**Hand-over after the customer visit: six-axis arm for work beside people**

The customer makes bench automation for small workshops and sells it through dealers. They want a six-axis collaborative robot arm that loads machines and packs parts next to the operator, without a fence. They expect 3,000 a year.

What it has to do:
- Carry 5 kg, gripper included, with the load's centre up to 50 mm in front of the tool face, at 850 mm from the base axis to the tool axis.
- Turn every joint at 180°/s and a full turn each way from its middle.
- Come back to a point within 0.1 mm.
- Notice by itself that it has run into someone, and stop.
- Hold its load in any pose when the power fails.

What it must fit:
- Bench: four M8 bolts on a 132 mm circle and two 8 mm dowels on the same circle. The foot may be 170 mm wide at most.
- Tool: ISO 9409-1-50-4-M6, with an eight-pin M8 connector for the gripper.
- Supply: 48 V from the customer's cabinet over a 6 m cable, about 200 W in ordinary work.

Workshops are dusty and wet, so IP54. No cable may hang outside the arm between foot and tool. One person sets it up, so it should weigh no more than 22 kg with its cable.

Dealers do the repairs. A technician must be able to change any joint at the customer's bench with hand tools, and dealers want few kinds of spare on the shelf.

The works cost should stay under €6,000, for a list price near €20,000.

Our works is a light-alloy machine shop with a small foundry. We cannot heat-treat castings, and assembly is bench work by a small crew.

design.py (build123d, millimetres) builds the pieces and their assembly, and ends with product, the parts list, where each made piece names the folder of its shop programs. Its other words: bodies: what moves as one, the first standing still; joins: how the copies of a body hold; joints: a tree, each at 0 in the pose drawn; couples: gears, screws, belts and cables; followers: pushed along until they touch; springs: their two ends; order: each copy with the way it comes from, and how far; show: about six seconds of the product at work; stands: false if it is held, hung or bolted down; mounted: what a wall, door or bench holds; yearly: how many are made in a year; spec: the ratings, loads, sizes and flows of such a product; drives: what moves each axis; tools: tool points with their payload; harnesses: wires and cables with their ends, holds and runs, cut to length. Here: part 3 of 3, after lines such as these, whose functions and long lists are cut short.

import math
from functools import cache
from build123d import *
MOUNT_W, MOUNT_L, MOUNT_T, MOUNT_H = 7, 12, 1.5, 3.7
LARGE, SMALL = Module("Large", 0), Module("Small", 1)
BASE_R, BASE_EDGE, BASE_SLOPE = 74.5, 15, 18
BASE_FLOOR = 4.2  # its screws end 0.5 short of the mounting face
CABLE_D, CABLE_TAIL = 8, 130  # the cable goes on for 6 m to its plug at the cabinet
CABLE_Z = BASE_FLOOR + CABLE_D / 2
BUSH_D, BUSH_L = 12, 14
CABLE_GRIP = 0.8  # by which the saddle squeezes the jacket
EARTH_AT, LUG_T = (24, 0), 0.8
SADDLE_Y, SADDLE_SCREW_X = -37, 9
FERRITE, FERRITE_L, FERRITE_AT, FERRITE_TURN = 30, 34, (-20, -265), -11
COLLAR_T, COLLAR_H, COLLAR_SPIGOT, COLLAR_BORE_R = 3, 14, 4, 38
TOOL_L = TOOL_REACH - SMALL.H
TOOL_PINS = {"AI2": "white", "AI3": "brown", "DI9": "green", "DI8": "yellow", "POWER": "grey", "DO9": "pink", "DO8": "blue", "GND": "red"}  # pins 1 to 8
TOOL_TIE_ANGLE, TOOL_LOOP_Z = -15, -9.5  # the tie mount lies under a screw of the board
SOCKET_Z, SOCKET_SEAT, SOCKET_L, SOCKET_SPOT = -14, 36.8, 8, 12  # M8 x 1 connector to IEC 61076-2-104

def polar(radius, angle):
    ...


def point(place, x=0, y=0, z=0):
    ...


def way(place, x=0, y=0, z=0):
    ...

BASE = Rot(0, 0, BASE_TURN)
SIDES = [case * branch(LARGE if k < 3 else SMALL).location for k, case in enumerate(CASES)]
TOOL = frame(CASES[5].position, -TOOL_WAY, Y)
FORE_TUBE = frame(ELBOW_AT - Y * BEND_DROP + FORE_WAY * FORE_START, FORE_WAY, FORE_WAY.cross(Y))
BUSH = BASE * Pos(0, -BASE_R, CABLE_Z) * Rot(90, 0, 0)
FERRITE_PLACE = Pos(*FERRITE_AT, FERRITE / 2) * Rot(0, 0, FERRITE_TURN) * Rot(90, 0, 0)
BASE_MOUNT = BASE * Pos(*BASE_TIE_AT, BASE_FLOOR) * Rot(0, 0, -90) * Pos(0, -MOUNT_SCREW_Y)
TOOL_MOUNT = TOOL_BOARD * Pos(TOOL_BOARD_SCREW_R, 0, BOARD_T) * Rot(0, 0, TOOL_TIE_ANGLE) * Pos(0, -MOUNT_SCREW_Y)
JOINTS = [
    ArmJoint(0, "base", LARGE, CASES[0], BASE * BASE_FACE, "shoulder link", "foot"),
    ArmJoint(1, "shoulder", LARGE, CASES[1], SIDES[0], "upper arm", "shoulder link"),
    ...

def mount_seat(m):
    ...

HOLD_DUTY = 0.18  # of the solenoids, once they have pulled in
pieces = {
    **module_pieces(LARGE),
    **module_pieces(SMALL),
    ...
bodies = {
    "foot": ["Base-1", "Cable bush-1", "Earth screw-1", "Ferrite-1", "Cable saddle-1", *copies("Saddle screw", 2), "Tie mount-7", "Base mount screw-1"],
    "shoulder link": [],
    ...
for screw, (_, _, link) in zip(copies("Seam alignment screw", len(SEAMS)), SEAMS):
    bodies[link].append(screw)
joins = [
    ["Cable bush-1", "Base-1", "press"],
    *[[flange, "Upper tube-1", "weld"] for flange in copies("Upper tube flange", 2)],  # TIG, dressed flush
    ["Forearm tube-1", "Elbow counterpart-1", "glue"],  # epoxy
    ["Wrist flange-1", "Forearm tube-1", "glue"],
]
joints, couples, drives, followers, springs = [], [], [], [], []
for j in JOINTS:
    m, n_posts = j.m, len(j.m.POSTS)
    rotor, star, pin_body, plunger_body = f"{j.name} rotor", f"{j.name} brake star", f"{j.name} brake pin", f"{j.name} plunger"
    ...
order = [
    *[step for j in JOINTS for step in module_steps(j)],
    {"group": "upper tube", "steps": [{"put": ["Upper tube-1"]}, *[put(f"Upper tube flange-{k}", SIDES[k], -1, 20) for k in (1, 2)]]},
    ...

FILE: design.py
# ======================================================================== Wiring
#
# Rails    48 V, 4.2 A in work and 12.5 A for seconds, from the cabinet's 600 W supply behind an 8 A time-lag fuse: base cable, then board to board to the elbow (two AWG22 a pole, XT30).
#          48 V for the wrists, from J7 of the elbow's board behind its 5 A fuse (AWG22, Nano-Fit), and on from the three-way J1 of each wrist behind 2.5 A (AWG26); for the tool, from J7 of the last board behind 1 A (AWG28).
#          The rail lies between 44 V (hard acceleration) and 53.4 V (braking). D3 on each board stands off 58 V and clamps under 94 V; capacitors, transistors and converters bear 100 V.
#          12 V, 0.15 A, made on each joint board from 35 V up (33.5 to 37.3 over all tolerances): gate drivers.  3.3 V, 0.1 A, stepped down from the 12 V: processor, bus, encoder readers and the shunts' amplifiers.
#          12 or 24 V, 0.6 A, made on the tool board: pin 5 of the tool connector.
#          24 V, 5 mA, from the cabinet's safety relay behind 0.1 A: the ENABLE wire, pin 3 of each joint's bus plugs.
# Motors   each on the inverter of its own board (J5) by its three leads: large 11 A rated and 15 A peak (MR30), small 1 A and 2.6 A.
#          What they give back goes to the cabinet's braking resistor, which stays on the arm's side of the contactors and holds 52 V.
# Brakes   each solenoid between 48 V and Q2 and Q1 in series on its own board (J6): 1 or 0.5 A for 0.1 s, then chopped to 0.17 or 0.09 A; without current the spring sets the pin.
#          The resettable fuse F2 (0.3 or 0.14 A) passes the pulse, and trips within seconds on a coil that stays switched on or is shorted.
# Sensors  both encoder readers, the shunts with their amplifiers and the thermistor sit on the joint board; the tool's inputs and outputs reach the tool board at J2.
# Bus      RS-485 on a twisted pair, ended on the tool board. The base cable's screen is earthed under the saddle.
# Stop     the drives slow the arm; then the safety relay drops ENABLE, and the cabinet's two contactors cut the 48 V. Without ENABLE, Q2 opens the brake's circuit and Q3 takes
#          the gate drivers' supply away, whatever the processor does and however high the motors hold the rail.
# Twist    360 degrees each way fall on 126 mm of a large joint's axis and 93 mm of a small one's: 2850 and 3860 degrees a metre. AWG22 bears 2990, AWG26 3950 and AWG28 4400.

POWER_WIRE = [f"AWG{size} PTFE flex" for size in (22, 22, 22, 22, 26, 26, 28)]  # fine-stranded robot wire
DOUBLED = (0, 1, 2)  # the boards that are fed by two wires a pole, soldered into one cup of the XT30
BUS_WIRE = "AWG28 PTFE flex"
JACKET_END = 8
CHAIN_AMPS = (4.2, 3.4, 2.2, 1.4, 1, 0.7, 0.35)  # into each of the seven boards
FUSED = {3: "+48V_FUSED", 4: "+48V_ONWARD", 5: "+48V_ONWARD", 6: "+48V_FUSED"}  # the boards that hang on a fused outlet


class Lead:
    """One of the two leads that run side by side from board to board: the 48 V as loose wires, or the twisted bus pair with the ENABLE wire."""

    def __init__(lead, name, side, shaft_plug, branch_plug, base_plug, base_plug_at, **cover):
        lead.name, lead.side, lead.cover = name, side, cover
        lead.shaft_plug, lead.branch_plug, lead.base_plug, lead.base_plug_at = shaft_plug, branch_plug, base_plug, base_plug_at

    def run(lead, *via):
        return {"via": list(via), **lead.cover}

    def beside(lead, m):
        """How far it lies off the middle of a hold that both share."""
        return lead.side * (m.GROMMET_BORE + 1.7)

    def wires(lead, board, a, b, first=(1, 1), size=None):
        """Into that board of the chain, between two ends, from their first pins on."""
        plus, minus = (f"{FUSED[board]}>+48V" if board in FUSED else "+48V", "red"), ("GND", "black")
        supply = (minus, plus) if board in DOUBLED else (plus, minus)  # pin 1 of an XT30 is its minus
        kinds = supply if lead is POWER else (("BUS_A", "white"), ("BUS_B", "orange"), ("ENABLE", "blue"))
        count = 2 if lead is POWER and board in DOUBLED and not size else 1
        size, amps = (size or POWER_WIRE[board], CHAIN_AMPS[board] / count) if lead is POWER else (size or BUS_WIRE, 0.05)
        return [[net, f"{a}.{first[0] + k}", f"{b}.{first[1] + k}", f"{size} {colour}", amps] for k, (net, colour) in enumerate(kinds) for _ in range(count)]


POWER, BUS = Lead("Power", -0.2, "J1", "J2", "XT30", (-26, 8, 7)), Lead("Bus", 0.3, "J3", "J4", "JST SM 3", (-14, 8, 8), cover="twisted")


def socket(j, ref, **more):
    return {"board": j.one("joint board"), "ref": ref, **more}


def in_grommet(j, x=0):
    return {"by": j.one("grommet"), "at": point(j.case, x, 0, j.m.GRIP_Z), "along": way(j.case, z=1), "after": j.one("grommet")}


def shaft_end(lead, j, end, ref=None):
    """The finished lead is threaded, plug first, up the module's hollow shaft and through the wire plate; the split grommet then closes round it.
    A wrist's 48 V lead goes down from the cap's side instead, its two-way plug first."""
    m, hold, ref = j.m, f"hold {end}", ref or lead.shaft_plug
    arch = point(j.case, m.PLUGS[ref][0] / 2, m.PLUGS[ref][1] / 2, m.CAP_Z - (6 if m is LARGE else 4))
    return {end: socket(j, ref)}, {hold: in_grommet(j, lead.side * m.GROMMET_BORE)}, lead.run(hold, m.LEADS[ref], arch, end)


def branch_end(lead, j, end, after):
    """The lead comes up from the branch behind the board's straight edge, and is tied and plugged once the seam is shut."""
    m, hold, ref = j.m, f"hold {end}", lead.branch_plug
    x, y, z = point(mount_seat(m), x=-lead.beside(m), z=MOUNT_H + 1.6)
    arch = point(j.case, (x + m.PLUGS[ref][0]) / 2, (y + m.PLUGS[ref][1]) / 2, m.CAP_Z - (7 if lead is POWER else 11))
    return ({end: socket(j, ref, after=after)}, {hold: {"tie": j.one("Tie mount"), "at": point(j.case, x, y, z), "along": way(j.case, z=1), "after": after}},
            lead.run(hold, m.LEADS[ref], arch, end))


def on_mount(mount, screw, seat, x=0):
    return {"tie": mount, "at": point(seat, x, 0, MOUNT_H + 1.6), "along": way(seat, y=1), "after": screw}


def in_branch(lead, j):
    """Down from the tie, clear of the brake star."""
    return point(j.case, -lead.beside(j.m), j.m.ROOM_R - 1, j.m.DECK)


def in_shaft(lead, j):
    """From the output toward the cap."""
    return [point(j.case, lead.beside(j.m), 0, z) for z in (0, j.m.DECK)]


def link_harness(lead, j, after, first, via, second, **cover):
    """From the board before to this joint's board."""
    (end_a, hold_a, tail_a), (end_b, hold_b, tail_b) = first, second
    return {"name": f"{lead.name} to {j.name}", "after": after, "ends": end_a | end_b, "holds": hold_a | hold_b,
            "runs": [cover | lead.run("hold a", *via, "hold b"), tail_a, tail_b], "wires": lead.wires(j.number, "a", "b")}

def base_plug(lead, mate, side):
    """One half of a pair in the base, at which the cable and the base joint part."""
    return {"by": lead.base_plug, "on": "Base-1", "mates": mate, "at": point(BASE, *lead.base_plug_at), "out": way(BASE, y=side), "row": way(BASE, x=1)}


def base_cable():
    """The earth core is the longest, and the last to tear."""
    wires = [*POWER.wires(0, "strip", "Power", size="1.0 mm2 flex"), *BUS.wires(0, "strip", "Bus", first=(3, 1), size="0.14 mm2 flex"), ["PE", "strip.6", "earth.1", "1.0 mm2 flex green-yellow", 0]]
    cores = [[net, str(k), str(k), kind.split()[-1] + (" 0.14 mm2" if kind.startswith("0.14") else ""), amps] for k, (net, _, _, kind, amps) in enumerate(wires, 1)]
    inward, squeezed = way(BASE, y=1), CABLE_Z - CABLE_GRIP / 2
    return {"name": "Base cable", "after": "Cable bush-1",
            "ends": {"cabinet": {"by": "open", "at": point(FERRITE_PLACE, 0, (CABLE_D - FERRITE) / 2, CABLE_TAIL), "out": way(FERRITE_PLACE, z=-1)},
                     "strip": {"on": "Base-1", "by": "strip", "at": point(BASE, 0, SADDLE_Y + JACKET_END, squeezed), "along": inward},
                     "earth": {"on": "Earth screw-1", "by": "ring M3", "at": point(BASE, *EARTH_AT, BASE_FLOOR), "out": way(BASE, y=-1), "row": [0, 0, 1], "after": "Earth screw-1"},
                     **{lead.name: {**base_plug(lead, f"{lead.name} to base.a", -1), "fitted_in_place": True} for lead in (POWER, BUS)}},
            "holds": {"ferrite": {"by": "Ferrite-1", "at": point(FERRITE_PLACE), "along": way(FERRITE_PLACE, z=1), "after": "Ferrite-1"},
                      "bush": {"by": "Cable bush-1", "at": point(BUSH, z=-BUSH_L / 2), "along": inward},
                      "saddle": {"by": "Cable saddle-1", "at": point(BASE, 0, SADDLE_Y, squeezed), "along": inward, "after": "Cable saddle-1"}},
            "runs": [["cabinet", CABLE_TAIL + 1, "ferrite", 201, "bush", BASE_R - BUSH_L / 2 + SADDLE_Y, "saddle", JACKET_END, "strip"],
                     ["strip", 52, point(BASE, 8, -16, CABLE_Z), point(BASE, 19, -27, CABLE_Z), "earth"], POWER.run("strip", 42, "Power"), BUS.run("strip", 34, "Bus")],
            "cables": [{"kind": "6x1.0 screened robot cable, grey, the bus pair twisted", "d": CABLE_D, "from": "cabinet", "to": "strip", "cores": cores}],
            "wires": wires}


def chain(lead):
    """A lead from the base to the third wrist. In the base it is plugged and tied while the module is held above it; its loop then settles on the floor."""
    base, shoulder, elbow, *wrists = JOINTS
    base_tail, to_shoulder, to_wrist = (38, 184, 130) if lead is POWER else (24, 186, 124)  # free lengths
    plate = lambda j: f"@{j.name} plate"
    in_base = {"a": base_plug(lead, f"Base cable.{lead.name}", 1)}, {"hold a": on_mount("Tie mount-7", "Base mount screw-1", BASE_MOUNT, lead.beside(LARGE))}, lead.run("hold a", base_tail, "a")
    loop = [point(BASE, x, y, CABLE_Z + 2 + 2 * lead.beside(LARGE)) for x, y in ((24, 28), (33, 14), (18, 8))]
    return [
        link_harness(lead, base, plate(base), in_base, [200, *loop, *in_shaft(lead, base)], shaft_end(lead, base, "b")),
        link_harness(lead, shoulder, plate(shoulder), branch_end(lead, base, "a", "@shoulder module"), [to_shoulder, in_branch(lead, base), *in_shaft(lead, shoulder)], shaft_end(lead, shoulder, "b")),
        link_harness(lead, elbow, "@elbow module", branch_end(lead, shoulder, "a", "@elbow module"), [350, *[point(side, 0, 8 - COLLAR_BORE_R, COLLAR_H) for side in SIDES[1:3]]],
                     branch_end(lead, elbow, "b", "@elbow module"), cover="braid"),
        link_harness(lead, wrists[0], plate(elbow), shaft_end(lead, elbow, "a", "J7" if lead is POWER else None),
                     [555, *in_shaft(lead, elbow)[::-1], point(FORE_TUBE), in_branch(lead, wrists[0])], branch_end(lead, wrists[0], "b", "@first wrist")),
        *[link_harness(lead, j, plate(before), shaft_end(lead, before, "a"), [to_wrist, *in_shaft(lead, before)[::-1], in_branch(lead, j)], branch_end(lead, j, "b", after))
          for before, j, after in zip(wrists, wrists[1:], ("@second wrist", "@third wrist"))]]


def tool_harness(j):
    """Supply and bus as one twisted quad, tied down in the tool flange."""
    end, _, tail = shaft_end(BUS, j, "a", "J7")
    loop = [point(j.case, z=j.m.DECK), point(j.case), *[point(TOOL, x, y, TOOL_LOOP_Z) for x, y in ((8, 9), (18, 7))]]
    return {"name": "Wires to tool", "after": f"@{j.name} plate", "holds": {"hold a": in_grommet(j), "tie": on_mount("Tie mount-8", "Tool mount screw-1", TOOL_MOUNT)},
            "ends": {**end, "tool": {"board": "Tool board-1", "ref": "J1", "after": "Tool board-1"}},
            "runs": [BUS.run("hold a", 135, *loop, "tie", 20, "tool"), tail],
            "wires": [*POWER.wires(6, "a", "tool"), *BUS.wires(6, "a", "tool", first=(3, 3))[:2]]}


def connector_leads():
    return {"name": "Tool connector leads", "after": "Tool mount screw-1",
            "ends": {"m8": {"on": "Tool connector-1", "by": "lead", "at": point(TOOL, 0, SOCKET_SEAT - SOCKET_L, SOCKET_Z), "out": way(TOOL, y=-1)},
                     "board": {"board": "Tool board-1", "ref": "J2", "fitted_in_place": True}},
            "runs": [["m8", 22, "board"]],
            "wires": [[net, f"m8.{k}", f"board.{k}", f"AWG28 PTFE {colour}", 0.6 if k > 4 else 0.02] for k, (net, colour) in enumerate(TOOL_PINS.items(), 1)]}


def motor_leads(j):
    m = j.m
    groove = j.case * Rot(0, 0, m.LEAD_ANGLE)
    size, amps = ("AWG16 PTFE flex", 11) if m is LARGE else ("AWG24 silicone", 1)
    x, y = polar(m.ROOM_R - 2.5, m.LEAD_ANGLE - (5 if m is LARGE else 9))  # along the wall, past the brake star and the board's edge
    via = [(*polar(m.BARREL_R + 2.5, m.LEAD_ANGLE), m.LEAD_Z + 1), (x, y, m.BOARD_Z), (0.7 * x, m.BOARD_BACK, m.CAP_Z - 8)]
    return {"name": f"Motor leads of {j.name}", "after": f"@{j.name} board",
            "ends": {"motor": {"on": j.one("stator windings"), "by": "lead", "at": point(groove, m.STATOR_R - 2.2, 0, m.LEAD_Z), "out": way(groove, x=1), "row": way(groove, y=-1)},
                     "board": socket(j, "J5", fitted_in_place=True)},
            "runs": [["motor", m.LEADS["J5"], *[point(j.case, *p) for p in via], "board"]],
            "wires": [[net, f"motor.{k}", f"board.{k}", f"{size} {colour}", amps] for k, (net, colour) in enumerate(zip("UVW", ("red", "white", "black")), 1)]}


def brake_leads(j):
    m = j.m
    return {"name": f"Brake leads of {j.name}", "after": f"@{j.name} plate",
            "ends": {"coil": {"on": j.one("brake solenoid"), "by": "lead", "at": point(j.case, m.PIN_X - m.SOLENOID_D / 2, 0, m.PLATE_Z - 2.5), "out": way(j.case, x=-1), "row": way(j.case, y=1)},
                     "board": socket(j, "J6")},
            "runs": [["coil", m.LEADS["J6"], "board"]],
            "wires": [[net, f"coil.{k}", f"board.{k}", "AWG28 PTFE black", round(HOLD_DUTY * 48 / m.COIL_OHMS, 2)] for k, net in enumerate(("+48V_BRAKE", "BRAKE"), 1)]}


harnesses = [
    base_cable(),
    *chain(POWER),
    *chain(BUS),
    tool_harness(JOINTS[5]),
    connector_leads(),
    *[leads(j) for j in JOINTS for leads in (motor_leads, brake_leads)],
]

product = {
    "name": "Six-axis collaborative robot arm, 5 kg",
    "yearly": 3000,
    "pieces": pieces,
    "bodies": bodies,
    "joins": joins,
    "joints": joints,
    "couples": couples,
    "followers": followers,
    "springs": springs,
    "drives": drives,
    "tools": [{"on": "Tool flange-1", "at": point(TOOL, z=-TOOL_L), "payload_kg": 5}],
    "harnesses": harnesses,
    "order": order,
    "show": [
        {"move": {"base": -35, "shoulder": 30, "elbow": 35, "wrist 1": 39, "wrist 2": 0, "wrist 3": 35}, "seconds": 1.2},
        {"move": {"base": 20, "shoulder": -5, "elbow": 25, "wrist 1": -6, "wrist 2": 80, "wrist 3": 180}, "seconds": 1.3},
        {"move": {"base": 100, "shoulder": 40, "elbow": 10, "wrist 1": 24, "wrist 2": 0, "wrist 3": 360}, "seconds": 1.5},
        {"move": {"base": 0, "shoulder": 0, "elbow": 0, "wrist 1": 0, "wrist 2": 0, "wrist 3": 0}, "seconds": 2.5},
    ],
    "stands": False,
    "mounted": ["Base-1"],
    "spec": {"grams": 18400, "volts": 48, "watts": 200, "ip": 54, "mates": [["Tool flange-1", "PCD 50"], ["Base-1", "PCD 132"]]},
}
